**Background**

Builders of packaging, printing and handling machines buy servo motors from a catalogue and bolt them to standard flanges. They need a synchronous servo motor of 3.2 kW for fast, repeated positioning on horizontal axes, where no holding brake is needed.

**Goals**

- 8.3 Nm continuously at 3,700 rpm, and 35.2 Nm peak.
- Rotor inertia up to 10 kg cm²; cogging up to 0.2 Nm.
- 490 N radially at the middle of the shaft end and 196 N axially either way, without end float. Bearings last 15,000 h at a mean of 2,000 rpm.
- A damaged connector can be exchanged in a workshop without cutting a lead.
- Factory cost up to EUR 350 at 3,000 motors a year.

**Constraints**

- Flange to IEC 60072, FT130: 130 mm square, spigot 110 j6 x 3.5 mm, four M8 threads on a 130 mm circle. Shaft end 19 k6 x 40 mm, M6 centre thread, key 6 x 6 x 32. Run-out up to 0.04 mm at the shaft and 0.10 mm at the flange.
- Up to 325 mm long with the shaft end, and 12.5 kg. Motors stand side by side at 145 mm pitch. Connectors stay within 120 mm above the axis.
- The inverter gives 325 V, 7 A continuous and 32 A peak. It reads resolvers, sine encoders and silicon temperature sensors.
- Machine cables end in M23 plugs, 6-pole for power and 12-pole for signals. Their direction is set by hand at installation.
- Ambient up to 40 °C, with paper dust and splashes: IP54.
- The maker is a mid-sized motor works with machining, press and winding shops. Regular suppliers cover castings, forgings, profiles, sheet metal, mouldings, rubber, fasteners, heat treatment and finishing.

---

**What the ratings ask for**

8.3 Nm at 3,700 rpm is 8.3 × 387 rad/s = 3.2 kW. With 7 A available, the motor must give 8.3 / 7 = 1.19 Nm/A at the shaft. Peak torque is over four times the rated torque, so the shaft, the joints and the stator's seat are sized for 35.2 Nm.

The radial load acts 20 mm ahead of the flange face. With bearing centres 37.5 and 205 mm behind that face, the front bearing carries 490 × 225 / 167.5 = 658 N and the rear one 168 N.

**How wide a rotor**

Torque follows bore² × length, and inertia follows bore⁴ × length. I choose a 58 mm bore and a 105 mm stack.

- A 70 mm bore needs only 72 mm of stack, but raises the inertia from about 8 to 11.7 kg cm², over the limit.
- A 48 mm bore needs 153 mm of stack, which makes the motor 342 mm long, also over.

The chosen rotor's core and the shaft inside it count as 1.5 kg of steel, 49 mm across, or 4.5 kg cm². The 24 magnets of 15.6 g add 2.6, and the rest under 1.

**Winding and magnets**

Six poles turn in 18 slots. Nine coils each span three slots, with one coil side per slot, so no insulation is needed between two coils in a slot. Each coil has 37 turns of three 0.63 mm wires: 34.6 mm² of copper in about 94 mm² of lined slot.

I take an effective 1.8 mWb a pole, still to be measured. Three coils in series then link 0.2 Wb, which at 185 Hz induces about 284 V between phases. That gives 1.27 Nm/A in the gap. At 7 A, less an estimated 0.4 Nm of iron loss and friction, 8.5 Nm reaches the shaft.

The neodymium tiles are 3.5 mm thick. A 0.3 mm glass bandage holds them and leaves a 0.7 mm gap to the stator. They sit in four rings, each turned 5° from the last. Cogging repeats every 360 / 18 = 20°, so four steps of 5° cover one period. Every rotor sheet has four keyways 55° apart, so one sheet and one straight key set the steps.

**Getting the heat out**

A turn is about 0.36 m long, so the hot winding loses about 160 W at 7 A; iron loss and friction add about 155 W. A fan would carry this easily, but 40 mm of fan makes the motor 334 mm long and draws in paper dust. I use a ribbed housing in still air instead, 126 mm over its ribs, which leaves 19 mm between the ribs of neighbouring motors. At some 140 °C this housing burns at a touch, so the installation manual must call for a perforated guard over the motors. Neither exists yet, and the buyer has still to agree. The guard hinders the air, so the heat run before release has to be made with it in place.

The housing is extruded 6063-T6, so the ribs and tie bolt passages come with the section. A cast housing with its flange in one piece saves a joint, but needs a long core and a costlier tool. The cost aim decides for sawn lengths of profile with a shield at each end.

**Keeping the stator tight in hot aluminium**

Aluminium grows away from steel. With the housing at an estimated 140 °C and the stack at 150 °C, a 104 mm seat loses 0.13 mm of grip. The nominal shrink fit is 0.18 mm. A stamped rim that varies by 0.05 mm could therefore come loose, so the welded stack is ground outside to js7 and the bore is held to M7. Grip is then 0.163 to 0.233 mm cold, and at least 0.03 mm hot. With the 4.5 mm wall that leaves over 1 MPa of pressure on the seat, which at a friction of 0.15 holds over 200 Nm.

At 200 °C the housing's seat opens by about 0.44 mm, so the cold stack slides in to its shoulder. The seat and both 105 mm centring bores are finished in one set-up, for run-out.

**Bearings without end float**

The drive-end bearing locates the shaft. Its worst thrust is 255 N of preload plus 196 N. With 658 N radial this is an equivalent load of about 1.11 kN, and 15,000 h at 2,000 rpm needs a rating of 13.5 kN. A 6205 has 14 kN. A steel plate clamps its outer ring, and a collar and circlip hold its inner ring.

The rear 6203 slides in its seat, so that the housing can grow. Three nested wave washers of 85 N each push it forward with 255 N. When hot, the housing outgrows the shaft by about 0.19 mm and the preload falls to some 215 N, still above 196 N.

The C45 shaft sees about 48 MPa of shear at its keyed end, taken as a 15.5 mm round at 35.2 Nm. Bending in the 20 mm neck is 29 MPa. Doubled for keyway and steps, they combine to some 176 MPa, under C45's fatigue strength of about 250 MPa.

**Joining the frame**

Both shields are gravity die cast in A356. They have thick rims and modest numbers, which suits a simple permanent die; seats and joint faces are then machined. A spring pin clocks each shield.

Four M6 x 220 bolts of class 10.9 clamp the frame at 5 kN each. With a friction of 0.15 at a radius of 57 mm, the front joint then holds about 170 Nm. Over some 200 mm and a mean rise of 100 K, the aluminium outgrows the bolts by 0.23 mm and doubles their load. That puts 500 MPa in the thread, and 130 MPa under each washer.

**Knowing the angle**

A sine encoder is finer, but puts electronics at the hot end of the motor. A resolver holds only windings and iron, and with one pole pair it knows the angle at switch-on. Keys bring it near zero. Its stator turns in its seat for trimming, and three claws then lock it. A die-cast A380 cover closes over it; one screw is out of step, so the lead duct can only sit over the lead window.

**Leads that unplug**

The M23 receptacles are bought with elbows that swivel through 240°. Their leads end in keyed plugs inside the motor: one for the winding and earth, one for the temperature sensor, one for the resolver. The earth lead runs on to its own M4 screw in the housing.

A lip seal, two O-rings and flat gaskets close the motor. Each O-ring's 2 mm cord is squeezed into 1.65 mm. The cover gasket is stopped at 0.8 mm by washers.

**Making 3,000 a year**

Over 600,000 stator sheets and as many rotor sheets a year justify stamping dies. Slot liners and wedges are die cut from one 0.3 mm aramid paper and creased. The bearing plate is laser cut, since 3,000 flat plates don't repay a press tool. Magnets, bearings, seals, resolver and connectors are bought.

**Order of assembly**

1. Wind and impregnate the stator. Build, band, balance and magnetise the rotor.
2. Fit both bearings and the front shield to the rotor. The plate screws lie on a 70 mm circle, so a straight driver passes the 56.6 mm rotor.
3. Shrink the housing on the stator, and join the earth, winding and sensor leads while both ends are open.
4. Guide the rotor in from the front between centres. Fit the rear shield and tie bolts.
5. Fit and trim the resolver, then close the cover.

The resolver is reached by removing four screws. The temperature sensor's plug is reached only with the resolver and rear shield off, and the winding's plug only with the rotor out.

**Check against the brief**

- **3.2 kW and 8.3 Nm continuous:** not shown yet. The winding gives 8.5 Nm at 7 A, only 2% over, on an estimated flux; below 1.76 mWb a pole the stack must grow. Whether 315 W leaves the housing at 140 °C has to be worked out, then tested in a heat run.
- **35.2 Nm peak:** 32 A gives about 40 Nm before saturation; to be tested. The power connector is rated at 28 A, so peaks have to be short; its maker must say how short.
- **325 V supply:** warm magnets induce 284 V, which leaves some 40 V for the winding's resistance and inductance; to be tested. Cold magnets induce about a tenth more, some 313 V, so full load at full speed straight after a cold start is to be tested. The winding's inductive drop must be calculated first.
- **Inertia:** met, about 8 of 10 kg cm².
- **Cogging and run-out:** to be tested.
- **Shaft loads:** met, 176 of some 250 MPa.
- **End float:** none at the springs' nominal force, but only about 19 N of preload is left when hot under full inward thrust. The springs' scatter can use that up, so it is to be tested. Springs more than about 20 N stronger would need a front bearing with a higher rating.
- **Bearing life:** met for fatigue, about 16,600 h; the grease's life in a hot motor is to be tested.
- **Flange, shaft end and M23 connections:** met, drawn to the brief's sizes and pin counts. The spigot's lower limit is -0.009 mm, as 0.001 mm less would already leave j6; the lathe has a band of 0.022 mm. Turned straight forward, the power connector's cap stands 3 mm ahead of the flange face, so a wide mounting plate rules that direction out; the buyer is to be asked whether it is needed.
- **Length:** met, 294 of 325 mm.
- **Mass:** met, 10.9 kg specified of 12.5 kg.
- **Pitch:** met, 130 mm wide at 145 mm.
- **Connector height:** met, 104 of 120 mm over the caps.
- **IP54:** to be tested.
- **Connector exchange:** met without cutting a lead, but both need the motor opened: the signal connector needs the rear shield off and the resolver trimmed again, and the power connector needs the rotor out as well.
- **Cost:** not costed; quotes and shop times must show the EUR 350 before release. The extruded housing, gravity dies and common rotor sheet serve it.

Two weak spots remain. The tightest shrink fit puts an estimated 167 MPa in the housing's thinnest wall, close to the alloy's yield. That wall needs a detailed stress calculation, and shallower grooves outside it if it yields. The other is the slot insulation: after a breakdown only the earth lead keeps the winding's voltage off the housing. PET film is classed for 130 °C and would have no margin for long running near 150 °C, so liners and wedges are made of aramid paper, which costs more. Before release they must pass an ageing test.

design.py (build123d, millimetres) builds the pieces and their assembly, and ends with product, the parts list, where each made piece names the folder of its shop programs. Its other words: bodies: what moves as one, the first standing still; joins: how the copies of a body hold; joints: a tree, each at 0 in the pose drawn; holds_by: the pair that keeps a setting, or hand, or load; cables: drawn only; order: each copy with the way it comes from, and how far; show: about six seconds of the product at work; in_place: wound, tied or threaded where it sits; yearly: how many are made in a year; spec: the ratings, loads, sizes and flows of such a product; drives: what moves each axis; tools: tool points with their payload; tolerances: datums, sizes and fits that matter, by piece. Part 1 of 2:

FILE: design.py
import math
from functools import cache

from build123d import *


# Self-cooled synchronous servo motor: 6 poles, 3.2 kW, 8.3 Nm at 3700 rpm, with resolver.
# Pieces are built along their own z. Most sizes that end in _AT are stations behind the flange face.

# Frame
FRAME = 130
AXIS_HEIGHT = FRAME / 2
OVERALL_L = 294
STOCK = 1  # on the machined faces of the castings
DRAFT = 2
LEAD_IN = 0.5
TAP_DRILL = {3: 2.5, 4: 3.3, 6: 5, 8: 6.8}
PITCH = {3: 0.5, 4: 0.7, 6: 1, 8: 1.25, 23: 1}
CLEARANCE = {3: 3.4, 4: 4.5, 6: 6.6}
SCREW_HEADS, SOCKET_DEEP = {3: (5.5, 2.5), 4: (7, 3), 6: (10, 5)}, 0.55  # head and key to ISO 4762; the socket's depth in diameters

# Flange to IEC 60072, FT130
SPIGOT_D, SPIGOT_H = 110, 3.5
MOUNT_CIRCLE, MOUNT_M, MOUNT_TURN = 130, 8, 45
FLANGE_T, FLANGE_CORNER_D, FLANGE_BLEND, CAST_EDGE = 9, 160, 8, 0.7
PAD_W, PAD_ROOT, PAD_EDGE_R = 75, 2, 1
RECESS_D, RECESS_AT, RECESS_R, RECESS_EDGE = 60, 6, 3.5, 0.8
THROAT_D, THROAT_AT = 40, 15

# Housing
HOUSING_AT, HOUSING_L = 21, 198
FIN_TIP, LAND, LAND_W = 63, 61, 48
CHANNEL, CHANNEL_R = 41, 8
GROOVES = [(2, 7.75, 56.5), (9.75, 15.25, 55.5), (19.25, 24, 54), (28, 35.5, 57)]  # from, to, floor
FORK_AT, FORK_W, FORK_DEEP = 38.3, 1.6, 1.5  # the slit in each edge rib
FIN_R, GROOVE_R = 0.5, 1.5
RAW_BORE = 102
STEP_D, STEP_L, STEP_PLAY = 105, 7, 0.04  # centring steps of both shields
STEP_BORE = 96
O_RING_D, O_RING_CORD = 101, 2
O_GROOVE_D, O_GROOVE_W, O_GROOVE_FROM = 101.7, 2.7, 2
TIE_CIRCLE, TIE_TURN, TIE_M, TIE_L = 123, 56.5, 6, 220
TIE_HEAD_D, TIE_HEAD_DEEP, TIE_WASHER = 13, 6.5, (6.4, 12, 1.6)  # counterbore, and washer to ISO 7089
TIE_SHANK_D, TIE_THREAD_L = 5.35, 25  # the shank stays at the size that the thread is rolled from
DOWEL_R, DOWEL_TURN, DOWEL_D, DOWEL_L, DOWEL_PLAY = 58.5, 70, 3, 10, 0.1  # a spring pin clocks each shield
# The earth screw stands in a wide rib of the underside, where a straight driver reaches it through the power plug's hole
EARTH_RIB, EARTH_SEAT, EARTH_SEAT_D, EARTH_M, EARTH_DEEP, EARTH_SPARE = 9, 52.7, 14, 4, 7, 1.2
NAMEPLATE_AT, NAMEPLATE_L, NAMEPLATE_W, NAMEPLATE_T, NAMEPLATE_R = 122, 74, 32, 0.2, 1

# Drive end: lip seal to DIN 3760, locating bearing 6205, circlip to DIN 471
SEAL_AT, SEAL_D, SEAL_OD, SEAL_W = 16, 20, 35, 7
SEAL_STOP_D = 33.6
FRONT_BEARING_AT, FRONT_BEARING = 30, (25, 52, 15)
FRONT_SEAT_D = FRONT_BEARING[1] - 0.015  # M6
FRONT_RELIEF_D, FRONT_RELIEF_L = 45, 5  # room for the shaft circlip
FRONT_HUB_D = 62
# The hub ends short of the bearing, so that the bearing plate springs and clamps the outer ring with some 3 kN
PLATE_T, PLATE_NIP, PLATE_EAR_D = 4, 0.2, 14
PLATE_CIRCLE, PLATE_TURN, PLATE_M, PLATE_DEEP = 70, 75, 4, 10  # a straight driver passes the rotor
SUNK_HEAD_D, SUNK_KEY = 8.96, 2.5  # ISO 10642 M4
SHAFT_CLIP_T, SHAFT_CLIP_GROOVE, SHAFT_CLIP_SLOT, SHAFT_CLIP_EDGE = 1.2, 23.9, 1.3, 1.7
WEB, RIB_T, CAST_R, BOSS_D = 5, 4, 2, 9

# Rear shield, with the floating bearing 6203
REAR_AT = HOUSING_AT + HOUSING_L
REAR_T, REAR_FLAT = 10, 83
REAR_BEARING_AT, REAR_BEARING = 199, (17, 40, 12)
REAR_SEAT_D = REAR_BEARING[1] + 0.015  # G6, so that the ring slides
# Three nested wave washers give 255 N cold and 215 N hot, more than the shaft's rated thrust of 196 N
WAVES, WAVE_OD, WAVE_ID, WAVE_T, WAVE_HIGH, WAVE_PRESS = 3, 39.6, 33.2, 0.5, 1.75, 0.1  # each is 3 high when free
REAR_HUB_D, REAR_HUB_AT, REAR_PASS_D = 50, 197, 28
WINDOW_R, WINDOW_D = 40, 10

# Resolver, size 21, and its claws
RESOLVER_AT, RESOLVER_L = 217, 26
RESOLVER_D, RESOLVER_BODY_D, RESOLVER_BORE, RESOLVER_GAP = 52.4, 49, 32, 0.3
RESOLVER_HUB_D, RESOLVER_PLAY = 62, 0.03
CLAW_CIRCLE, CLAW_TURN, CLAW_M, CLAW_DEEP = 60, 90, 3, 7.5
CLAW_D, CLAW_REACH, CLAW_T = 12, 5.2, 2.5
CLAW_RELIEF_D, CLAW_RELIEF_DEEP = 67, 0.5  # each claw bridges this, so that its screw presses it on the resolver

# Keyed plugs (width, height, length) end the receptacles' leads inside the motor. All pass the lead holes, and the resolver's the lead bush too
STATOR_PLUG, STATOR_PLUG_IN, STATOR_PLUG_PITCH, STATOR_PLUG_TURN = (10.5, 10.5, 14), 10, 5, 140
SENSOR_PLUG, SENSOR_PLUG_IN, SENSOR_PLUG_PITCH, SENSOR_PLUG_TURN = (4.4, 3, 7), 4, 2, 56
RESOLVER_PLUG, RESOLVER_PLUG_IN, RESOLVER_PLUG_PITCH, RESOLVER_PLUG_TURN = (4, 5.6, 9), 5, 1.25, 30
RESOLVER_PLUG_AT, RESOLVER_PLUG_GRIP, SOCKET_WALL = 238, 0.04, 1

# Resolver cover, with a duct for the leads
COVER_D, COVER_WALL, COVER_R = 78, 2.5, 4
DUCT_R, DUCT_TURN, DUCT_W = 47, 137, 18
COVER_CIRCLE, COVER_M, COVER_DEEP, EAR_D, EAR_T = 88, 4, 9, 11, 4
COVER_TURNS = (0, 90, 180, 280)  # one screw is out of step, so that the cover fits only with its duct over the window
GASKET_T, GASKET_GAP = 1, 0.8
SPACER_BORE, SPACER_D = 4.3, 9  # washers to ISO 7089 sit in the gasket's ears, and the cover is screwed down on them

STACK_AT, SHEET_T, SHEETS = 77, 0.5, 210
STACK_L = SHEETS * SHEET_T
SHOULDER_D, SHOULDER_L, SHOULDER_RAMP = 102.5, 3, 4  # the housing's ring that the stack stops on
# The welded stack is ground outside, so that the shrink fit stays tight in a hot housing
STATOR_D, STATOR_BORE, SHRINK_FIT = 104, 58, 0.18
SLOTS, TOOTH_W, SLOT_MOUTH, SLOT_TOP, SLOT_FLOOR, SLOT_R = 18, 5.6, 2.6, 30, 44.5, 2
SEAMS, SEAM_R = 6, 1.5  # grooves along the back of the stack
FILM_T, CUFF = 0.3, 3  # liners and wedges are folded from one roll
WEDGE_LEG, TIP_GAP = 4.5, 0.1  # the liner runs up to the tooth tips, and the wedge's legs lap it inside
COIL_SPAN = 3 * 360 / SLOTS
HEAD_STRAIGHT, HEAD_RISE, HEAD_H, HEAD_W = 4, 7, 10, 5.8
HEAD_L = HEAD_STRAIGHT + HEAD_RISE + HEAD_H
PHASES = {"U": (46.5, 170), "V": (40.2, 210), "W": (33.9, 250)}  # radius of the tier, angle of its first coil
SLEEVE_L, SLEEVE_W, SLEEVE_T = 12, 5, 3.5  # star point and temperature sensor
STAR_TURN, SENSOR_TURN = 70, 26

# Rotor
CORE_D, CORE_BORE, CORE_FIT = 48.9, 28, 0.04  # the packs are shrunk on a ground seat
CORE_HOLE_D, CORE_HOLE_CIRCLE = 4, 38
POLES, PACKS, PACK_SHEETS, SKEW = 6, 4, 53, 5  # each welded pack carries one ring of tiles
KEYWAY_STEP = 360 / POLES - SKEW  # each pack takes the key in the next of the sheet's keyways, which sets the skew
POLE_RIB_W, POLE_RIB_H, PUNCH_R = 4, 1, 0.3  # the tiles lie between these ribs
MAGNET_R, MAGNET_T, MAGNET_L, MAGNET_ARC = 24.5, 3.5, 26, 50
BANDAGE_T = 0.3
DISC_D, DISC_BORE, DISC_T = 54, 27.96, 5  # 0.08 tight, and 0.05 at 120 C

# Shaft: end to DIN 748, 19 k6 x 40, centre hole DIN 332 DS M6, key DIN 6885
SHAFT_D, SHAFT_L, END_FIT = 19, 40, 0.01
END_M, END_DEEP, END_SINK_D = 6, 16, 9.6
KEY_W, KEY_L, KEY_DEEP, KEY_TURN = 6, 32, 3.5, -30
KEY_FIT = 0.03  # the shaft's keyways are P9
# Two more keys, in line with the first, clock the magnets and the resolver's rotor to each other
INNER_KEY_W, INNER_KEY_DEEP, HUB_KEY_DEEP, HUB_KEY_PLAY = 4, 2.5, 1.8, 0.03
CORE_KEY_L, RESOLVER_KEY_L = 100, 10
COLLAR_D, REAR_COLLAR_D, STUB_D, STUB_PITCH, STUB_END = 31, 22, 12, 1, 250
JOURNAL_FIT, STUB_PLAY = 0.01, 0.02
CENTRE_D = 5

# Angled receptacles M23 x 1, which swivel on 28 mm square flanges
POWER_AT, SIGNAL_AT = 39, 200
POWER_FOOT_H, SIGNAL_FOOT_H = 7.5, 9
FOOT_W, FOOT_SCREWS, FOOT_M, FOOT_DEEP, FOOT_POCKET = 28, 22.6, 3, 6.5, 4.5
LEAD_HOLE_D, PLUG_GASKET_D = 17, 23
NECK_D, SWIVEL_D, SWIVEL_L, ELBOW_H = 25, 21, 6, 19.5
SWIVEL_RANGE, SWIVEL_RING = 240, 1.5
BARREL_D, BARREL_L, SNOUT_D, SNOUT_L = 26, 22, 23, 17
CREST_W, SEAM_W, NECK_RING_AT, SPANNER_FLATS = 10, 0.4, 2, 25
INSERT_D, INSERT_FROM, INSERT_L, PIN_FROM, PIN_L = 20, 14, 15, 11, 25
CAP_D, CAP_L, CAP_RIM_D, CAP_RIM_L = 26, 20, 29, 4.5
POWER_PIN_D, SIGNAL_PIN_D = 2, 1

# Stations that follow from the above
FRONT_BEARING_END = FRONT_BEARING_AT + FRONT_BEARING[2]
REAR_BEARING_END = REAR_BEARING_AT + REAR_BEARING[2]
STACK_END = STACK_AT + STACK_L
STACK_MIDDLE = STACK_AT + STACK_L / 2
FRONT_HUB_END = FRONT_BEARING_END - PLATE_NIP
SHAFT_CLIP_AT = FRONT_BEARING_AT - SHAFT_CLIP_T  # the groove's wall that the clip bears on
PACK_L = PACK_SHEETS * SHEET_T
CORE_AT, CORE_END = STACK_MIDDLE - PACKS * PACK_L / 2, STACK_MIDDLE + PACKS * PACK_L / 2
REAR_END = REAR_AT + REAR_T
RESOLVER_END = RESOLVER_AT + RESOLVER_L
COVER_AT = REAR_END + GASKET_GAP
COVER_H = OVERALL_L - SHAFT_L - COVER_AT
KEYS = {  # station of its middle, length, width, radius of its keyway's floor
    "drive": (-SHAFT_L / 2, KEY_L, KEY_W, SHAFT_D / 2 - KEY_DEEP),
    "core": (STACK_MIDDLE, CORE_KEY_L, INNER_KEY_W, CORE_BORE / 2 - INNER_KEY_DEEP),
    "resolver": (RESOLVER_AT + RESOLVER_L / 2, RESOLVER_KEY_L, INNER_KEY_W, STUB_D / 2 - INNER_KEY_DEEP)}
ON_BASE = (Align.CENTER, Align.CENTER, Align.MIN)
FROM_TOP = (Align.CENTER, Align.CENTER, Align.MAX)


def polar(r, angle):
    return r * math.cos(math.radians(angle)), r * math.sin(math.radians(angle))


def lean(height, angle=DRAFT):
    return height * math.tan(math.radians(angle))


def at_turns(radius, turns):
    return Locations(*[Rot(0, 0, turn) * Pos(radius, 0) for turn in turns])


POWER_PINS = [(0, 0), *(polar(5.5, 90 + 72 * k) for k in range(5))]  # the earth pin is the middle one
SIGNAL_PINS = [*(polar(6.3, 10 + 40 * k) for k in range(9)), *(polar(2.4, 180 + 120 * k) for k in range(3))]


def half_section(points):
    """A half section from corners (radius, z), or (radius, z, fillet), to revolve about z."""
    with BuildSketch(Plane.XZ) as section:
        Polygon(*[p[:2] for p in points], align=None)
        for r, z, radius in (p for p in points if len(p) == 3):
            fillet(section.vertices().sort_by_distance((r, z, 0))[0], radius)
    return section.sketch


def bore_section(wall):
    """The half section of the room inside a wall of (radius, z)."""
    return half_section([(0, wall[0][1]), *wall, (0, wall[-1][1])])


def tapped_hole(m, deep, spare=None):
    """The half section of a blind tapped hole that goes down from z = 0."""
    r, end = TAP_DRILL[m] / 2, deep + (spare or 2 * PITCH[m])
    return half_section([(0, 0), (m / 2, 0), (m / 2, -deep), (r, -deep), (r, -end), (0, -end - lean(r, 20))])


def pin_hole(d, deep):
    """The half section of a blind drilled hole that goes down from z = 0."""
    return half_section([(0, 0), (d / 2 + 0.3, 0), (d / 2, -0.3), (d / 2, -deep), (0, -deep - lean(d / 2, 31))])


def centring_step(face, way):
    """The turned outline of a shield's centring step with its O-ring groove, from its root to its end."""
    r, floor = (STEP_D - STEP_PLAY) / 2, O_GROOVE_D / 2
    steps = [(r, 0), (r, O_GROOVE_FROM), (floor, O_GROOVE_FROM), (floor, O_GROOVE_FROM + O_GROOVE_W), (r, O_GROOVE_FROM + O_GROOVE_W),
             (r, STEP_L - LEAD_IN), (r - LEAD_IN, STEP_L)]
    return [(radius, face + way * z) for radius, z in steps]


# ---------------------------------------------------------------- housing


@cache
def housing_profile():
    """The extruded section: ribs on three sides, a land for the plugs on top, four corner channels, and holes beside them for the tie bolts."""
    with BuildSketch() as profile:
        Rectangle(2 * FIN_TIP, 2 * CHANNEL)
        Rectangle(2 * CHANNEL, 2 * FIN_TIP)
        fillet(profile.vertices().sort_by_distance((0, 0, 0))[:4], CHANNEL_R)
        fork = (FORK_AT - FORK_W / 2, FORK_AT + FORK_W / 2, FIN_TIP - FORK_DEEP)
        underside = [(EARTH_RIB / 2, *GROOVES[0][1:]), *GROOVES[1:]]
        for turn, grooves in ((0, GROOVES), (90, GROOVES[-1:]), (180, GROOVES), (270, underside)):
            for start, end, floor in [*grooves, fork]:
                with Locations(Rot(0, 0, turn)):
                    with Locations((FIN_TIP, (start + end) / 2), (FIN_TIP, -(start + end) / 2)):
                        RectangleRounded(2 * (FIN_TIP - floor), end - start, min((end - start) / 3, GROOVE_R), mode=Mode.SUBTRACT)
        with Locations((0, FIN_TIP)):
            RectangleRounded(LAND_W, 2 * (FIN_TIP - LAND), FIN_R, mode=Mode.SUBTRACT)
        fillet([v for v in profile.vertices() if max(abs(v.X), abs(v.Y)) > FIN_TIP - 0.01], FIN_R)
        Circle(RAW_BORE / 2, mode=Mode.SUBTRACT)
        with PolarLocations(TIE_CIRCLE / 2, 4, TIE_TURN):
            Circle(CLEARANCE[TIE_M] / 2, mode=Mode.SUBTRACT)
    return profile.sketch


MOUTH_L, MOUTH_R = 1.5, STEP_D / 2 + 0.6  # the ramp that leads the O-ring in
SHOULDER_END = STACK_AT - HOUSING_AT
HOUSING_BORE = [  # from the rear to the front, finished in one set-up; both ends lie 3 mm clear of the winding's heads
    (MOUTH_R, HOUSING_L), (STEP_D / 2, HOUSING_L - MOUTH_L), (STEP_D / 2, SHOULDER_END + STACK_L + 3), (STATOR_D / 2, SHOULDER_END + STACK_L + 1),
    (STATOR_D / 2, SHOULDER_END), (SHOULDER_D / 2, SHOULDER_END), (SHOULDER_D / 2, SHOULDER_END - SHOULDER_L), (STEP_D / 2, SHOULDER_END - SHOULDER_L - SHOULDER_RAMP),
    (STEP_D / 2, MOUTH_L), (MOUTH_R, 0)]
FOOT_HOLES = [(a * FOOT_SCREWS / 2, b * FOOT_SCREWS / 2) for a in (-1, 1) for b in (-1, 1)]
DOWEL, SHIELD_DOWEL_HOLE = polar(DOWEL_R, DOWEL_TURN), (DOWEL_D + DOWEL_PLAY, DOWEL_L / 2 + 0.5)


def make_housing():
    with BuildPart() as housing:
        extrude(housing_profile(), amount=HOUSING_L)
        revolve(bore_section(HOUSING_BORE), Axis.Z, mode=Mode.SUBTRACT)
        screw_hole = revolve(tapped_hole(FOOT_M, FOOT_DEEP), Axis.Z, mode=Mode.PRIVATE)
        for station in (POWER_AT, SIGNAL_AT):
            with Locations(Plane((0, LAND, station - HOUSING_AT), x_dir=(1, 0, 0), z_dir=(0, 1, 0))):
                CounterSinkHole(LEAD_HOLE_D / 2, LEAD_HOLE_D / 2 + 0.3, LAND - STATOR_BORE / 2, 90)
                with Locations(*FOOT_HOLES):
                    add(screw_hole, mode=Mode.SUBTRACT)
        earth_hole = revolve(tapped_hole(EARTH_M, EARTH_DEEP, EARTH_SPARE), Axis.Z, mode=Mode.PRIVATE)
        with Locations(Plane((0, -EARTH_SEAT, POWER_AT - HOUSING_AT), x_dir=(1, 0, 0), z_dir=(0, 1, 0))):
            Cylinder(EARTH_SEAT_D / 2, WEB, align=ON_BASE, mode=Mode.SUBTRACT)
            add(earth_hole, mode=Mode.SUBTRACT)
        dowel_hole = revolve(pin_hole(DOWEL_D, DOWEL_L / 2), Axis.Z, mode=Mode.PRIVATE)
        with Locations(Location((*DOWEL, 0), (180, 0, 0)), (*DOWEL, HOUSING_L)):
            add(dowel_hole, mode=Mode.SUBTRACT)
    return housing.part


# ---------------------------------------------------------------- front shield

FRONT_BORE = [  # from the hub's end forward to the seal's stop
    (FRONT_SEAT_D / 2 + LEAD_IN, FRONT_HUB_END), (FRONT_SEAT_D / 2, FRONT_HUB_END - 1), (FRONT_SEAT_D / 2, FRONT_BEARING_AT),
    (FRONT_RELIEF_D / 2, FRONT_BEARING_AT), (FRONT_RELIEF_D / 2, FRONT_BEARING_AT - FRONT_RELIEF_L),
    (SEAL_STOP_D / 2, FRONT_BEARING_AT - FRONT_RELIEF_L), (SEAL_STOP_D / 2, SEAL_AT + SEAL_W)]
SEAL_BORE = [  # from the recess back to the seal's stop
    (THROAT_D / 2, RECESS_AT - 1), (THROAT_D / 2, THROAT_AT), (SEAL_OD / 2 + LEAD_IN, THROAT_AT), (SEAL_OD / 2, SEAL_AT),
    (SEAL_OD / 2, SEAL_AT + SEAL_W), (SEAL_STOP_D / 2, SEAL_AT + SEAL_W)]
FLANGE_FACE = [(SPIGOT_D / 2 - LEAD_IN, -SPIGOT_H), (SPIGOT_D / 2, LEAD_IN - SPIGOT_H), (SPIGOT_D / 2, 0)]
RECESS_MOUTH = [(RECESS_D / 2 + RECESS_EDGE, -SPIGOT_H), (RECESS_D / 2 - RECESS_EDGE, 2 * RECESS_EDGE - SPIGOT_H)]


@cache
def front_shield_casting():
    foot, back, step_end, hub_end = -SPIGOT_H - STOCK, HOUSING_AT + STOCK, HOUSING_AT + STEP_L + STOCK, FRONT_HUB_END + STOCK
    hub_r, floor = FRONT_HUB_D / 2 + lean(hub_end - step_end), RECESS_AT + WEB
    with BuildPart() as corner:  # the channel behind each mounting hole; its walls lean in to the housing's, round the tie bolts
        with BuildSketch(Plane.XY.offset(back + 1)) as channel:
            mouth = (PAD_W - CHANNEL, FRAME - CHANNEL)
            Polygon((CHANNEL, CHANNEL), mouth[::-1], (FRAME, FRAME), mouth, align=None)
            fillet(channel.vertices().sort_by_distance((0, 0, 0))[0], CHANNEL_R)
        extrude(amount=FLANGE_T - back - 1, taper=DRAFT)
        fillet(corner.edges().group_by(Axis.Z)[0], PAD_ROOT)
    with BuildPart() as room:  # between hub and centring step, with ribs
        revolve(half_section([(STEP_BORE / 2, step_end), (STEP_BORE / 2 - lean(step_end - floor), floor, CAST_R), (hub_r + lean(step_end - floor), floor, CAST_R),
                              (hub_r, step_end)]), Axis.Z)
        with BuildSketch():
            with PolarLocations(PLATE_CIRCLE / 2 + WEB, 6, PLATE_TURN):
                Rectangle(WEB * 5, RIB_T + 2 * lean(HOUSING_AT))
        extrude(amount=HOUSING_AT, taper=DRAFT, mode=Mode.SUBTRACT)
    with BuildPart() as casting:
        with BuildSketch(Plane.XY.offset(-STOCK)) as outline:
            Rectangle(FRAME, FRAME)
            Circle(FLANGE_CORNER_D / 2, mode=Mode.INTERSECT)
            fillet(outline.vertices(), FLANGE_BLEND)
        extrude(amount=back + STOCK, taper=DRAFT)
        chamfer(casting.edges().group_by(Axis.Z)[0], STOCK + CAST_EDGE)
        with PolarLocations(0, 4):
            add(corner.part, mode=Mode.SUBTRACT)
        pad_edges = casting.edges().filter_by_position(Axis.Z, FLANGE_T + PAD_ROOT, HOUSING_AT)
        fillet([e for e in pad_edges if max(abs(e.center().X), abs(e.center().Y)) > FIN_TIP], PAD_EDGE_R)
        revolve(bore_section([(SPIGOT_D / 2 + STOCK, foot), (SPIGOT_D / 2 + STOCK + lean(SPIGOT_H), -STOCK), (STEP_D / 2 + STOCK + lean(STEP_L), back),
                              (STEP_D / 2 + STOCK, step_end), (hub_r, step_end), (FRONT_HUB_D / 2, hub_end)]), Axis.Z)
        add(room.part, mode=Mode.SUBTRACT)
        with BuildSketch(Plane.XY.offset(hub_end)):  # bosses for the bearing plate
            with PolarLocations(PLATE_CIRCLE / 2 - BOSS_D / 2, 3, PLATE_TURN):
                SlotCenterToCenter(BOSS_D, BOSS_D)
        extrude(amount=floor - 1 - hub_end, taper=-DRAFT)
        throat, seal, relief, seat = (d / 2 - STOCK for d in (THROAT_D, SEAL_STOP_D, FRONT_RELIEF_D, FRONT_BEARING[1]))
        relief_at, seat_at = FRONT_BEARING_AT - FRONT_RELIEF_L + STOCK, FRONT_BEARING_AT + STOCK
        revolve(bore_section([(RECESS_D / 2, foot), (RECESS_D / 2 - lean(RECESS_AT - foot, 3), RECESS_AT, RECESS_R), (throat + 0.2, RECESS_AT),
                              (throat - 0.2, THROAT_AT - STOCK, 0.8), (seal + 0.3, THROAT_AT - STOCK), (seal - 0.2, relief_at), (relief, relief_at, 0.8),
                              (relief + 0.2, seat_at), (seat - 0.8, seat_at, 1.5), (seat, hub_end)]), Axis.Z, mode=Mode.SUBTRACT)
    return casting.part


def make_front_shield():
    far, step = FRAME, centring_step(HOUSING_AT, 1)
    with BuildPart() as shield:
        add(front_shield_casting())
        revolve(half_section([(0, -SPIGOT_H), *FLANGE_FACE, (far, 0), (far, -FLANGE_T), (0, -FLANGE_T)]), Axis.Z, mode=Mode.SUBTRACT)
        revolve(half_section([(far, HOUSING_AT), *step, (STEP_BORE / 2 - 3, step[-1][1]), (STEP_BORE / 2 - 3, FRONT_HUB_END), (0, FRONT_HUB_END),
                              (0, far), (far, far)]), Axis.Z, mode=Mode.SUBTRACT)
        for wall in (FRONT_BORE, SEAL_BORE, RECESS_MOUTH):
            revolve(bore_section(wall), Axis.Z, mode=Mode.SUBTRACT)
        for circle, turn, m in ((MOUNT_CIRCLE, MOUNT_TURN, MOUNT_M), (TIE_CIRCLE, TIE_TURN, TIE_M)):
            with Locations(*[Location(polar(circle / 2, turn + 90 * k)) * Rot(180, 0, 0) for k in range(4)]):
                CounterSinkHole(m / 2, m / 2 + 0.4, HOUSING_AT + 1, 90)
        screw_hole = revolve(tapped_hole(PLATE_M, PLATE_DEEP), Axis.Z, mode=Mode.PRIVATE)
        dowel_hole = revolve(pin_hole(*SHIELD_DOWEL_HOLE), Axis.Z, mode=Mode.PRIVATE)
        with Locations((0, 0, FRONT_HUB_END)), PolarLocations(PLATE_CIRCLE / 2, 3, PLATE_TURN):
            add(screw_hole, mode=Mode.SUBTRACT)
        with Locations((*DOWEL, HOUSING_AT)):
            add(dowel_hole, mode=Mode.SUBTRACT)
    return shield.part


@cache
def bearing_plate_outline():
    with BuildSketch() as outline:
        Circle(FRONT_HUB_D / 2)
        with PolarLocations(PLATE_CIRCLE / 2, 3):
            Circle(PLATE_EAR_D / 2)
        fillet([v for v in outline.vertices() if abs(math.hypot(v.X, v.Y) - FRONT_HUB_D / 2) < 0.01], PLATE_T)
        Circle(FRONT_RELIEF_D / 2, mode=Mode.SUBTRACT)
    return outline.sketch


def make_bearing_plate():
    with BuildPart() as plate:
        extrude(bearing_plate_outline(), amount=PLATE_T)
        with Locations((0, 0, PLATE_T)), PolarLocations(PLATE_CIRCLE / 2, 3):
            CounterSinkHole(CLEARANCE[PLATE_M] / 2, SUNK_HEAD_D / 2, PLATE_T, 90)
    return plate.part


# ---------------------------------------------------------------- rear shield and cover

REAR_HUB_END, RESOLVER_SEAT = REAR_HUB_AT - REAR_AT, RESOLVER_AT - REAR_AT
WAVE_SEAT = REAR_BEARING_END + WAVE_HIGH + (WAVES - 1) * WAVE_T - REAR_AT
REAR_BORE = [(REAR_SEAT_D / 2 + 1, REAR_HUB_END), (REAR_SEAT_D / 2, REAR_HUB_END + 1), (REAR_SEAT_D / 2, WAVE_SEAT),
             (REAR_PASS_D / 2, WAVE_SEAT), (REAR_PASS_D / 2, RESOLVER_SEAT)]
RESOLVER_BORE_WALL = [(CLAW_RELIEF_D / 2, REAR_T), (CLAW_RELIEF_D / 2, REAR_T - CLAW_RELIEF_DEEP), (RESOLVER_D / 2 + LEAD_IN, REAR_T - CLAW_RELIEF_DEEP),
                      (RESOLVER_D / 2, REAR_T - CLAW_RELIEF_DEEP - LEAD_IN), (RESOLVER_D / 2, RESOLVER_SEAT), (REAR_PASS_D / 2, RESOLVER_SEAT)]


@cache
def rear_shield_casting():
    back, step_end, hub_end, floor = REAR_T + STOCK, -STEP_L - STOCK, REAR_HUB_END - STOCK, REAR_T - WEB
    hub_r, wall_r, shelf = REAR_HUB_D / 2, RESOLVER_HUB_D / 2, RESOLVER_SEAT - WEB
    with BuildPart() as room:  # between hub and centring step
        revolve(half_section([(STEP_BORE / 2, step_end), (STEP_BORE / 2 - lean(floor - step_end, 3), floor, CAST_R), (wall_r + lean(floor - shelf, 3), floor, CAST_R),
                              (wall_r, shelf, CAST_R), (hub_r + lean(shelf - step_end), shelf), (hub_r, step_end)]), Axis.Z)
        with BuildSketch(Plane.XY.offset(REAR_T)):
            with at_turns(WINDOW_R - 1, COVER_TURNS):
                Rectangle(WEB * 5, RIB_T + 2 * lean(REAR_T))
        extrude(amount=-REAR_T, taper=DRAFT, mode=Mode.SUBTRACT)
        with BuildSketch(Plane.XY.offset(REAR_T)):  # bosses for the screws of cover and claws
            with at_turns(COVER_CIRCLE / 2 + BOSS_D / 2, COVER_TURNS):
                SlotCenterToCenter(BOSS_D, BOSS_D + 2 * lean(REAR_T))
            with PolarLocations(CLAW_CIRCLE / 2 - BOSS_D / 2, 3, CLAW_TURN):
                SlotCenterToCenter(BOSS_D, BOSS_D)
        extrude(amount=RESOLVER_SEAT - 1 - REAR_T, taper=DRAFT, mode=Mode.SUBTRACT)
    with BuildPart() as casting:
        with BuildSketch(Plane.XY.offset(-STOCK)) as outline:
            Rectangle(FRAME, FRAME)
            chamfer(outline.vertices(), (FRAME - REAR_FLAT) / 2)
            fillet(outline.vertices(), 2 * CAST_R)
        extrude(amount=back + STOCK, taper=DRAFT)
        chamfer(casting.edges().filter_by(Plane.XY), STOCK + CAST_EDGE)
        revolve(bore_section([(hub_r - lean(step_end - hub_end), hub_end), (hub_r, step_end), (STEP_D / 2 + STOCK, step_end),
                              (STEP_D / 2 + STOCK + lean(STEP_L), -STOCK)]), Axis.Z)
        add(room.part, mode=Mode.SUBTRACT)
        seat, passage, pocket = (d / 2 - STOCK for d in (REAR_BEARING[1], REAR_PASS_D, RESOLVER_D))
        revolve(bore_section([(seat + 0.3, hub_end), (seat - 0.3, WAVE_SEAT - STOCK, 0.8), (passage + 0.2, WAVE_SEAT - STOCK), (passage - 0.2, RESOLVER_SEAT + STOCK),
                              (pocket - 0.3, RESOLVER_SEAT + STOCK, 0.8), (pocket + 0.3, back)]), Axis.Z, mode=Mode.SUBTRACT)
    return casting.part


def make_rear_shield():
    far, step = FRAME, centring_step(0, -1)
    with BuildPart() as shield:
        add(rear_shield_casting())
        revolve(half_section([(far, 0), *step, (RESOLVER_HUB_D / 2, -STEP_L), (RESOLVER_HUB_D / 2, REAR_HUB_END), (0, REAR_HUB_END), (0, -far), (far, -far)]),
                Axis.Z, mode=Mode.SUBTRACT)
        with Locations((0, 0, REAR_T)):
            Cylinder(far, REAR_T, align=ON_BASE, mode=Mode.SUBTRACT)
        for wall in (REAR_BORE, RESOLVER_BORE_WALL):
            revolve(bore_section(wall), Axis.Z, mode=Mode.SUBTRACT)
        cover_hole = revolve(tapped_hole(COVER_M, COVER_DEEP), Axis.Z, mode=Mode.PRIVATE)
        claw_hole = revolve(tapped_hole(CLAW_M, CLAW_DEEP), Axis.Z, mode=Mode.PRIVATE)
        with Locations((0, 0, REAR_T)):
            with PolarLocations(TIE_CIRCLE / 2, 4, TIE_TURN):
                CounterBoreHole(CLEARANCE[TIE_M] / 2, TIE_HEAD_D / 2, TIE_HEAD_DEEP, REAR_T + 1)
            with Locations(polar(WINDOW_R, DUCT_TURN)):  # the resolver's leads pass here
                Hole(WINDOW_D / 2, WEB + 1)
            with at_turns(COVER_CIRCLE / 2, COVER_TURNS):
                add(cover_hole, mode=Mode.SUBTRACT)
            with PolarLocations(CLAW_CIRCLE / 2, 3, CLAW_TURN):
                add(claw_hole, mode=Mode.SUBTRACT)
        dowel_hole = revolve(pin_hole(*SHIELD_DOWEL_HOLE), Axis.Z, mode=Mode.PRIVATE)
        with Locations(Location((*DOWEL, 0), (180, 0, 0))):
            add(dowel_hole, mode=Mode.SUBTRACT)
    return shield.part


def cover_outline(inset, ears=False):
    """The drum over the resolver with the duct on its diagonal."""
    with BuildSketch() as outline:
        Circle(COVER_D / 2 - inset)
        SlotCenterPoint(polar(DUCT_R / 2, DUCT_TURN), (0, 0), DUCT_W - 2 * inset)
        if ears:
            with at_turns(COVER_CIRCLE / 2 - EAR_D, COVER_TURNS):
                SlotCenterToCenter(2 * EAR_D, EAR_D - 2 * inset)
        fillet([v for v in outline.vertices() if abs(math.hypot(v.X, v.Y) - (COVER_D / 2 - inset)) < 0.01], RIB_T + inset)
    return outline.sketch


def cover_room(wall=COVER_WALL):
    with BuildPart() as room:
        extrude(Pos(0, 0, -STOCK) * cover_outline(wall), amount=COVER_H + STOCK - wall, taper=DRAFT)
        fillet(room.edges().group_by(Axis.Z)[-1], COVER_R - wall)
    return room.part


@cache
def cover_casting():
    with BuildPart() as casting:
        add(cover_room(0))
        extrude(Pos(0, 0, -STOCK) * cover_outline(-1, ears=True), amount=EAR_T + STOCK, taper=DRAFT)
        add(cover_room(), mode=Mode.SUBTRACT)
    return casting.part


def make_cover():
    with BuildPart() as cover:
        add(cover_casting())
        split(bisect_by=Plane.XY)
        with Locations((0, 0, EAR_T)):
            with at_turns(COVER_CIRCLE / 2, COVER_TURNS):
                Hole(CLEARANCE[COVER_M] / 2, EAR_T)
    return cover.part


@cache
def cover_gasket_outline():
    with BuildSketch() as outline:
        add(cover_outline(-1, ears=True))
        add(cover_outline(COVER_WALL), mode=Mode.SUBTRACT)
        with at_turns(COVER_CIRCLE / 2, COVER_TURNS):
            Circle(SPACER_D / 2, mode=Mode.SUBTRACT)
    return outline.sketch


def make_cover_gasket():
    with BuildPart() as gasket:
        extrude(cover_gasket_outline(), amount=GASKET_T)
    return gasket.part


def make_plug_gasket():
    with BuildPart() as gasket:
        Cylinder(PLUG_GASKET_D / 2, GASKET_T, align=ON_BASE)
        Hole(LEAD_HOLE_D / 2)
    return gasket.part


@cache
def claw_outline():
    with BuildSketch() as outline:
        Circle(CLAW_D / 2)
        with Locations((-CLAW_REACH - CLAW_D / 2, 0)):  # the flat lies along the resolver's body
            Rectangle(CLAW_D, CLAW_D, mode=Mode.SUBTRACT)
        fillet([v for v in outline.vertices() if v.X < 0], CLAW_T)
        Circle(CLEARANCE[CLAW_M] / 2, mode=Mode.SUBTRACT)
    return outline.sketch


def make_claw():
    with BuildPart() as claw:
        extrude(claw_outline(), amount=CLAW_T)
    return claw.part


def tie_bolt_outline(tip_d):
    """Corners (radius, z) from the tip to the top of the head."""
    head, shank, tip, run_out = SCREW_HEADS[TIE_M][0] / 2, TIE_SHANK_D / 2, tip_d / 2, TIE_THREAD_L - TIE_L
    return [(shank - LEAD_IN, -TIE_L), (tip, PITCH[TIE_M] - TIE_L), (tip, run_out), (shank, run_out), (shank, -0.3), (shank + 0.3, 0), (head - 0.3, 0), (head, 0.3),
            (head, TIE_M - LEAD_IN), (head - LEAD_IN, TIE_M)]


def make_tie_bolt():
    with BuildPart() as bolt:
        revolve(bore_section(tie_bolt_outline(TIE_M)), Axis.Z)
        with BuildSketch(Plane.XY.offset(TIE_M)):
            RegularPolygon(SCREW_HEADS[TIE_M][1] / 2, 6, major_radius=False)
        extrude(amount=-SOCKET_DEEP * TIE_M, mode=Mode.SUBTRACT)
    return bolt.part


def make_nameplate():
    with BuildPart() as plate:
        with BuildSketch():
            RectangleRounded(NAMEPLATE_L, NAMEPLATE_W, NAMEPLATE_R)
        extrude(amount=NAMEPLATE_T)
    return plate.part


# ---------------------------------------------------------------- stator

SLOT_FLARE = 180 / SLOTS


def slot_half_width(at, inset=0):
    """The teeth have parallel flanks, so the slots widen outward."""
    return lean(at, SLOT_FLARE) - (TOOTH_W / 2 + inset) / math.cos(math.radians(SLOT_FLARE))


def slot_outline(top, inset=0, top_r=0):
    """The slot that lies along x, from top to its floor."""
    floor = SLOT_FLOOR - inset
    with BuildSketch() as slot:
        Polygon(*[(at, side * slot_half_width(at, inset)) for at, side in ((top, -1), (floor, -1), (floor, 1), (top, 1))], align=None)
        fillet(slot.vertices().group_by(Axis.X)[-1], SLOT_R - inset)
        if top_r:
            fillet(slot.vertices().group_by(Axis.X)[0], top_r)
    return slot.sketch


def stator_slot():
    with BuildSketch() as slot:
        add(slot_outline(SLOT_TOP))
        with Locations((SLOT_TOP, 0)):  # its mouth opens into the bore
            Rectangle(TOOTH_W, SLOT_MOUTH)
    return slot.sketch


def make_stator_lamination(grind_stock=0):
    with BuildPart() as lamination:
        with BuildSketch():
            Circle((STATOR_D + SHRINK_FIT) / 2 + grind_stock)
            Circle(STATOR_BORE / 2, mode=Mode.SUBTRACT)
            with PolarLocations(0, SLOTS):
                add(stator_slot(), mode=Mode.SUBTRACT)
            with PolarLocations(STATOR_D / 2, SEAMS, SLOT_FLARE):
                Circle(SEAM_R, mode=Mode.SUBTRACT)
        extrude(amount=SHEET_T)
    return lamination.part


def make_slot_liner():
    with BuildPart() as liner:
        with BuildSketch():
            add(slot_outline(SLOT_TOP + TIP_GAP))
            add(slot_outline(SLOT_TOP, FILM_T), mode=Mode.SUBTRACT)
        extrude(amount=STACK_L + 2 * CUFF)
    return liner.part


def inside_wedge():
    return slot_outline(SLOT_TOP + FILM_T, 2 * FILM_T, FILM_T)


def make_slot_wedge():
    """A channel: its back shuts the slot's mouth, and its legs lie inside the liner."""
    with BuildPart() as wedge:
        with BuildSketch():
            add(slot_outline(SLOT_TOP, FILM_T, 2 * FILM_T))
            add(inside_wedge(), mode=Mode.SUBTRACT)
            Rectangle(2 * (SLOT_TOP + WEDGE_LEG), STATOR_BORE, mode=Mode.INTERSECT)
        extrude(amount=STACK_L + 2 * CUFF)
    return wedge.part


def make_coil(tier):
    """One coil as a bundle: two sides in their slots, and a head at each end that lies in its phase's tier."""
    straight, bundle = STACK_L / 2 + HEAD_STRAIGHT, inside_wedge()
    with BuildPart() as side:
        with BuildSketch():
            add(bundle)
            add(slot_outline(SLOT_TOP + WEDGE_LEG + FILM_T, FILM_T))
        extrude(amount=straight)
        with BuildSketch(Plane.XY.offset(straight + HEAD_RISE)) as neck:
            with Locations((tier - 0.1, 0)):
                RectangleRounded(HEAD_W - 0.4, HEAD_H + 0.4, SLOT_R)
        loft([Pos(0, 0, straight) * bundle, neck.sketch], ruled=True)
        extrude(neck.sketch, amount=HEAD_H / 2)
    with BuildPart() as head:
        with BuildSketch(Plane.XY.offset(straight + HEAD_RISE)):
            reach = COIL_SPAN / 2 + math.degrees(HEAD_W / 2 / tier)
            SlotArc(Edge.make_three_point_arc(polar(tier, -reach), (tier, 0), polar(tier, reach)), HEAD_W)
        extrude(amount=HEAD_H)
        fillet(head.edges().filter_by(Plane.XY), SLOT_R)
    with BuildPart() as coil:
        add(head.part)
        with Locations(Rot(0, 0, -COIL_SPAN / 2), Rot(0, 0, COIL_SPAN / 2)):
            add(side.part)
        mirror(about=Plane.XY)
    return coil.part


def make_separator(outer, inner):
    """Insulating tape between the tiers of two phases."""
    return ring(2 * PHASES[inner][0] + HEAD_W, 2 * PHASES[outer][0] - HEAD_W, HEAD_H)


def make_sleeve():
    """A flat shrink sleeve, over the star point's crimp or over the temperature sensor."""
    with BuildPart() as sleeve:
        Box(SLEEVE_W, SLEEVE_L, SLEEVE_T, align=ON_BASE)
        fillet(sleeve.edges().filter_by(Axis.Y), 1)
    return sleeve.part


# ---------------------------------------------------------------- rotor


def shaft_outline():
    """Corners (radius, station) of the shaft, from the drive end to the resolver's nut."""
    end, seal, front, collar = (SHAFT_D + END_FIT) / 2, SEAL_D / 2, (FRONT_BEARING[0] + JOURNAL_FIT) / 2, COLLAR_D / 2
    core, rear_collar, rear, stub = (CORE_BORE + CORE_FIT) / 2, REAR_COLLAR_D / 2, (REAR_BEARING[0] + JOURNAL_FIT) / 2, (STUB_D - STUB_PLAY) / 2
    c = LEAD_IN
    journal_at, core_at, core_end = SHAFT_CLIP_AT - SHAFT_CLIP_EDGE - c, CORE_AT - DISC_T, CORE_END + DISC_T + 3
    return [(end - 0.8, -SHAFT_L), (end, 0.8 - SHAFT_L), (end, 0), (seal, 1), (seal, journal_at), (front - c, journal_at), (front, journal_at + c),
            (front, FRONT_BEARING_END), (collar - c, FRONT_BEARING_END), (collar, FRONT_BEARING_END + c), (collar, core_at - c), (collar - 0.3, core_at),
            (core, core_at), (core, core_end - 2), (core - c, core_end), (rear_collar, core_end), (rear_collar, REAR_BEARING_AT - c),
            (rear_collar - c, REAR_BEARING_AT), (rear, REAR_BEARING_AT), (rear, RESOLVER_AT - c), (rear - c, RESOLVER_AT), (stub, RESOLVER_AT),
            (stub, STUB_END - 0.8), (stub - 0.8, STUB_END)]


THREAD_RELIEF_D, THREAD_RELIEF_L, THREAD_AT = STUB_D - 1.6 * STUB_PITCH, 2, RESOLVER_END - 1
END_DRILL_DEEP, END_GUIDE_DEEP = END_DEEP + 5, 5


def make_shaft():
    with BuildPart() as shaft:
        revolve(bore_section(shaft_outline()), Axis.Z)
        for floor, start, end in ((SHAFT_CLIP_GROOVE, SHAFT_CLIP_AT, SHAFT_CLIP_AT + SHAFT_CLIP_SLOT), (THREAD_RELIEF_D, THREAD_AT - THREAD_RELIEF_L, THREAD_AT)):
            revolve(half_section([(floor / 2, start), (COLLAR_D, start), (COLLAR_D, end), (floor / 2, end)]), Axis.Z, mode=Mode.SUBTRACT)
        end_hole = revolve(tapped_hole(END_M, END_DEEP, END_DRILL_DEEP - END_DEEP), Axis.Z, mode=Mode.PRIVATE)
        with Locations(Location((0, 0, -SHAFT_L), (180, 0, 0))):
            add(end_hole, mode=Mode.SUBTRACT)
            CounterSinkHole(END_M / 2, END_SINK_D / 2, END_GUIDE_DEEP, 60)
        with Locations((0, 0, STUB_END)):
            Cone(0, CENTRE_D / 2, lean(CENTRE_D / 2, 60), align=FROM_TOP, mode=Mode.SUBTRACT)
        for station, length, width, floor in KEYS.values():
            with BuildSketch(Plane.YZ.offset(floor)):
                with Locations((0, station)):
                    SlotOverall(length, width - KEY_FIT, rotation=90)
            extrude(amount=width, mode=Mode.SUBTRACT)
    return shaft.part


@cache
def rotor_sheet_outline():
    with BuildSketch() as sheet:
        Circle(CORE_D / 2)
        with PolarLocations(CORE_D / 2, POLES):
            RectangleRounded(2 * POLE_RIB_H, POLE_RIB_W, PUNCH_R)
        Circle(CORE_BORE / 2, mode=Mode.SUBTRACT)
        with PolarLocations(CORE_BORE / 2, PACKS, 0, PACKS * KEYWAY_STEP):
            RectangleRounded(2 * HUB_KEY_DEEP, INNER_KEY_W + HUB_KEY_PLAY, PUNCH_R, mode=Mode.SUBTRACT)
        with PolarLocations(CORE_HOLE_CIRCLE / 2, POLES, 180 / POLES):
            Circle(CORE_HOLE_D / 2, mode=Mode.SUBTRACT)
    return sheet.sketch


def make_rotor_lamination():
    with BuildPart() as lamination:
        extrude(rotor_sheet_outline(), amount=SHEET_T)
    return lamination.part


def ring(bore, outside, width, edge=0):
    with BuildPart() as part:
        Cylinder(outside / 2, width, align=ON_BASE)
        Hole(bore / 2)
        if edge:
            chamfer(part.edges().filter_by(GeomType.CIRCLE), edge)
    return part.part


def make_balancing_disc():
    return ring(DISC_BORE, DISC_D, DISC_T, LEAD_IN)


def make_magnet():
    with BuildPart() as magnet:
        revolve(half_section([(MAGNET_R, 0), (MAGNET_R + MAGNET_T, 0), (MAGNET_R + MAGNET_T, MAGNET_L), (MAGNET_R, MAGNET_L)]), Axis.Z, MAGNET_ARC)
    return magnet.part


def make_bandage():
    return ring(2 * (MAGNET_R + MAGNET_T), 2 * (MAGNET_R + MAGNET_T + BANDAGE_T), PACKS * PACK_L)


# ---------------------------------------------------------------- bought units


def make_inner_plug(size):
    """One bevelled corner keys it."""
    with BuildPart() as plug:
        Box(*size, align=ON_BASE)
        chamfer(plug.edges().filter_by(Axis.Z)[0], min(size) / 5)
    return plug.part


def make_inner_socket(size, deep):
    """The plug enters the upper half, and the crimps lie in the lower."""
    with BuildPart() as socket:
        Box(size[0] + 2 * SOCKET_WALL, size[1] + 2 * SOCKET_WALL, 2 * deep)
        add(make_inner_plug(size), mode=Mode.SUBTRACT)
        chamfer(socket.faces().sort_by(Axis.Z)[-1].inner_wires()[0].edges(), SOCKET_WALL / 3)
    return socket.part


IN_SOCKET = Pos(RESOLVER_BODY_D / 2 - RESOLVER_PLUG_IN, 0, RESOLVER_PLUG_AT - RESOLVER_AT) * Rot(0, 90, 0)


def make_resolver_stator():
    seat, body, bore, flange = (RESOLVER_D - RESOLVER_PLAY) / 2, RESOLVER_BODY_D / 2, RESOLVER_BORE / 2, REAR_END - RESOLVER_AT
    with BuildPart() as stator:
        revolve(half_section([(bore + 4, 0), (seat - LEAD_IN, 0), (seat, LEAD_IN), (seat, flange), (body, flange), (body, RESOLVER_L - 1), (body - 1, RESOLVER_L),
                              (bore + 2, RESOLVER_L), (bore, RESOLVER_L - 2), (bore, 2), (bore + 4, 2)]), Axis.Z)
        add(IN_SOCKET * make_inner_plug([size - RESOLVER_PLUG_GRIP for size in RESOLVER_PLUG]), mode=Mode.SUBTRACT)
    return stator.part


def make_resolver_rotor():
    """The ring transformer and the wound poles on one sleeve."""
    bore, sleeve, outside = STUB_D / 2, REAR_COLLAR_D / 2 - 1, RESOLVER_BORE / 2 - RESOLVER_GAP
    with BuildPart() as rotor:
        revolve(half_section([(bore + LEAD_IN, 0), (sleeve, 0), (sleeve, 2), (outside, 2), (outside, 10), (sleeve + 3, 10), (sleeve + 3, 13), (outside, 13),
                              (outside, RESOLVER_L - 3), (sleeve, RESOLVER_L - 1), (sleeve, RESOLVER_L), (bore, RESOLVER_L), (bore, LEAD_IN)]), Axis.Z)
        Box(bore + HUB_KEY_DEEP, INNER_KEY_W + HUB_KEY_PLAY, RESOLVER_L, align=(Align.MIN, Align.CENTER, Align.MIN), mode=Mode.SUBTRACT)
    return rotor.part

def make_plug_foot(height):
    """The receptacle's square flange, with the spigot and retaining ring that its elbow turns on."""
    corner = FOOT_W / math.sqrt(2)
    with BuildPart() as foot:
        with BuildSketch():
            RectangleRounded(FOOT_W, FOOT_W, 1.5)
        extrude(amount=height + SWIVEL_L)
        revolve(bore_section([(corner, 0), (corner, height - FOOT_POCKET), (FOOT_W / 2 + 0.3, height - 0.3), (NECK_D / 2, height), (SWIVEL_D / 2, height),
                              (SWIVEL_D / 2, height + SWIVEL_L - LEAD_IN), (SWIVEL_D / 2 - LEAD_IN, height + SWIVEL_L)]), Axis.Z, mode=Mode.INTERSECT)
        with Locations((0, 0, height + SWIVEL_L / 2)):
            Torus(SWIVEL_D / 2, SWIVEL_RING / 2)
        Hole(LEAD_HOLE_D / 2)
        Cylinder(PLUG_GASKET_D / 2 + 0.3, GASKET_GAP, align=ON_BASE, mode=Mode.SUBTRACT)
        with Locations(*FOOT_HOLES):
            Hole(FOOT_M / 2 + 0.1)
        with BuildSketch(Plane.XY.offset(height - FOOT_POCKET)):  # a pocket for each head, open to its corner
            for x, y in FOOT_HOLES:
                SlotCenterPoint((2 * x, 2 * y), (x, y), 2 * FOOT_M)
        extrude(amount=FOOT_POCKET + 1, mode=Mode.SUBTRACT)
    return foot.part


def make_plug_elbow():
    """The barrel points along -y."""
    mouth = Plane.XZ.shift_origin((0, 0, ELBOW_H))
    top = ELBOW_H + BARREL_D / 2 + 0.6
    with BuildPart() as back:  # rounds and bevels the barrel's closed end
        revolve(bore_section([(BARREL_D / 2 + 0.6, 0), (BARREL_D / 2 + 0.6, top - 5), (BARREL_D / 2 - 0.5, top + 1)]), Axis.Z)
        Box(FOOT_W * 2, BARREL_L, top + 1, align=(Align.CENTER, Align.MAX, Align.MIN))
    with BuildPart() as elbow:
        with BuildSketch(mouth.offset(-BARREL_L)):
            Circle(BARREL_D / 2)
            RectangleRounded(CREST_W, 2 * (top - ELBOW_H), 1)
            with Locations((0, -BARREL_D)):
                Rectangle(BARREL_D, BARREL_D * 2 - 2, mode=Mode.SUBTRACT)
            Circle(BARREL_D / 2)
            with Locations(*[polar(BARREL_D / 2 + 0.3, a) for a in (25, 45, 135, 155)]):  # grip flutes
                Circle(0.6, mode=Mode.SUBTRACT)
        extrude(amount=2 * BARREL_L)
        add(back.part, mode=Mode.INTERSECT)
        with Locations(*[(side * (SPANNER_FLATS / 2 + 1), 6 - BARREL_L, ELBOW_H) for side in (-1, 1)]):
            Box(2, 9, BARREL_D, mode=Mode.SUBTRACT)
        with Locations((0, 6 - BARREL_L, top)):  # the notch that marks the insert's key
            Box(3, 1, 1, mode=Mode.SUBTRACT)
        Cylinder(NECK_D / 2 - 0.1, ELBOW_H, align=ON_BASE)
        for start, end in ((0, NECK_RING_AT), (NECK_RING_AT + SEAM_W, NECK_RING_AT + 2)):  # the swivel's two rings
            with Locations((0, 0, start)):
                Cylinder(NECK_D / 2 + 0.2, end - start, align=ON_BASE)
        with BuildSketch(mouth.offset(BARREL_L)):
            Circle(SNOUT_D / 2)
        extrude(amount=SNOUT_L)
        Cylinder(SWIVEL_D / 2, SWIVEL_L, align=ON_BASE, mode=Mode.SUBTRACT)
        with Locations((0, 0, SWIVEL_L / 2)):
            Torus(SWIVEL_D / 2, SWIVEL_RING / 2, mode=Mode.SUBTRACT)
        Cylinder(LEAD_HOLE_D / 2, ELBOW_H, align=ON_BASE, mode=Mode.SUBTRACT)
        for d, start in ((INSERT_D - 2, -LEAD_HOLE_D / 2 - 0.3), (INSERT_D, INSERT_FROM)):
            with BuildSketch(mouth.offset(start)):
                Circle(d / 2)
            extrude(amount=BARREL_L + SNOUT_L - start, mode=Mode.SUBTRACT)
        with BuildSketch(Plane.XY.offset(top)):  # the sunk screw that shuts the wiring lid
            with Locations((0, BARREL_D / 2 - 4)):
                Circle(2.4)
                Circle(1.9, mode=Mode.SUBTRACT)
                RegularPolygon(0.9, 6)
        extrude(amount=-1, mode=Mode.SUBTRACT)
    return elbow.part


def make_insert(pins, pin_d):
    with BuildPart() as insert:
        Cylinder(INSERT_D / 2, INSERT_L, align=ON_BASE)
        chamfer(insert.edges().filter_by(GeomType.CIRCLE), LEAD_IN)
        with Locations(*pins):
            Hole(pin_d / 2)
    return insert.part


def make_pin(d):
    with BuildPart() as pin:
        Cylinder(d / 2, PIN_L, align=ON_BASE)
        chamfer(pin.edges().sort_by(Axis.Z)[-1], d / 4)
    return pin.part


def make_cap():
    with BuildPart() as cap:
        Cylinder(CAP_D / 2, CAP_L, align=ON_BASE)
        chamfer(cap.edges().sort_by(Axis.Z)[0], LEAD_IN)
        with BuildSketch(Plane.XY.offset(CAP_L)):
            Circle(CAP_RIM_D / 2)
            with PolarLocations(CAP_RIM_D / 2 + 6, 3, 10):  # finger hollows
                Circle(7, mode=Mode.SUBTRACT)
            with PolarLocations(CAP_RIM_D / 2 + 0.1, 36, 5):  # ribs
                Circle(0.55, mode=Mode.SUBTRACT)
        extrude(amount=-CAP_RIM_L)
        Cylinder(SNOUT_D / 2, CAP_L - 2, align=ON_BASE, mode=Mode.SUBTRACT)
        with BuildSketch(Plane.XY.offset(CAP_L)):
            Circle(9.5)
            Circle(5.5, mode=Mode.SUBTRACT)
            Circle(3.5)
        extrude(amount=-0.3, mode=Mode.SUBTRACT)
    return cap.part


# ---------------------------------------------------------------- standard parts


def make_screw(m, length):
    """ISO 4762."""
    head, key = SCREW_HEADS[m]
    with BuildPart() as screw:
        revolve(bore_section([(0.4 * m, -length), (m / 2, 0.1 * m - length), (m / 2, 0), (head / 2, 0), (head / 2, 0.9 * m), (0.45 * head, m)]), Axis.Z)
        with BuildSketch(Plane.XY.offset(m)):
            RegularPolygon(key / 2, 6, major_radius=False)
        extrude(amount=-SOCKET_DEEP * m, mode=Mode.SUBTRACT)
    return screw.part


def make_sunk_screw(m, length):
    """ISO 10642."""
    with BuildPart() as screw:
        revolve(bore_section([(0.4 * m, -length), (m / 2, 0.1 * m - length), (m / 2, (m - SUNK_HEAD_D) / 2), (SUNK_HEAD_D / 2, 0)]), Axis.Z)
        with BuildSketch():
            RegularPolygon(SUNK_KEY / 2, 6, major_radius=False)
        extrude(amount=-0.44 * m, mode=Mode.SUBTRACT)
    return screw.part


def make_nut(across=18, height=6):
    """ISO 4035."""
    with BuildPart() as nut:
        with BuildSketch():
            RegularPolygon(across / 2, 6, major_radius=False)
        extrude(amount=height)
        revolve(half_section([(STUB_D / 2, 0), (across / 2, 0), (across / 2 + 2, 1.2), (across / 2 + 2, height - 1.2), (across / 2, height), (STUB_D / 2, height)]),
                Axis.Z, mode=Mode.INTERSECT)
    return nut.part


def make_bearing_ring(size, outer):
    bore, outside, width = size
    land, pitch_r, ball_r = bore + 0.32 * (outside - bore), (bore + outside) / 4, 0.145 * (outside - bore)
    with BuildPart() as part:
        add(ring(land + 0.4, outside, width, 0.6) if outer else ring(bore, land, width, 0.6))
        with Locations((0, 0, width / 2)):
            Torus(pitch_r, ball_r + (0 if outer else 0.05), mode=Mode.ADD if outer else Mode.SUBTRACT)
    return part.part


def make_o_ring():
    with BuildPart() as o_ring:
        Torus((O_RING_D + O_RING_CORD) / 2, O_RING_CORD / 2)
    return o_ring.part


def make_lead_bush(wall=1):
    r = WINDOW_D / 2
    with BuildPart() as bush:
        revolve(half_section([(r - wall, -WEB - wall, 0.4), (r - 0.4, -WEB - wall), (r, -WEB), (r, 0), (r + wall, 0), (r + wall, wall), (r - wall, wall, 0.6)]), Axis.Z)
    return bush.part


def make_shaft_seal():
    r, h, w = SEAL_D / 2, (SEAL_OD - SEAL_D) / 2, SEAL_W
    case = [(0.93, 0), (1, 0.1), (1, 0.9), (0.93, 1), (0.76, 1), (0.72, 0.95), (0.72, 0.28)]
    lip = [(0.3, 0.28), (0.25, 0.42), (0.3, 0.56), (0.3, 0.76), (0.36, 0.8), (0.36, 0.88), (0.3, 0.95), (0.23, 0.95), (0, 0.72), (0.205, 0.28), (0.22, 0)]
    with BuildPart() as seal:
        revolve(half_section([*((r + a * h, b * w) for a, b in case), *((r + a * w, b * w) for a, b in lip)]), Axis.Z)
        with Locations((0, 0, 0.66 * w)):
            Torus(r + 0.34 * w, 0.07 * w)  # garter spring
    return seal.part


def make_shaft_circlip(lug=4.4, back=3, hole=2, wide=4, gap=4.2):
    inner, across = SHAFT_CLIP_GROOVE / 2, gap / 2 + wide / 2
    with BuildPart() as clip:
        with BuildSketch() as flat:
            with Locations((0, 0.2 * back)):
                Circle(inner + 0.8 * back)
            with Locations((-across, -0.6 * inner), (across, -0.6 * inner)):
                Rectangle(wide, inner + lug, align=(Align.CENTER, Align.MAX))
            Circle(inner + lug, mode=Mode.INTERSECT)
            Circle(inner, mode=Mode.SUBTRACT)
            Rectangle(gap, inner + 2 * lug, align=(Align.CENTER, Align.MAX), mode=Mode.SUBTRACT)
            fillet(flat.vertices(), 0.15 * back)
            down = math.sqrt((inner + lug - hole) ** 2 - across**2)
            with Locations((-across, -down), (across, -down)):
                Circle(hole / 2, mode=Mode.SUBTRACT)
        extrude(amount=SHAFT_CLIP_T)
    return clip.part


def make_wave_washer():
    wave = (WAVE_HIGH - WAVE_T) / 2 + WAVE_PRESS
    rims = [Edge.make_spline([(*polar(d / 2, a), wave + polar(wave, 3 * a)[0]) for a in range(0, 360, 10)], periodic=True) for d in (WAVE_ID, WAVE_OD)]
    with BuildPart() as washer:
        extrude(Face.make_surface_from_curves(*rims), amount=WAVE_T, dir=(0, 0, 1))
    return washer.part


def make_key(name):
    _, length, width, _ = KEYS[name]
    with BuildPart() as key:
        with BuildSketch():
            SlotOverall(length, width)
        extrude(amount=width)
        chamfer(key.edges().filter_by(Plane.XY), width / 20)
    return key.part
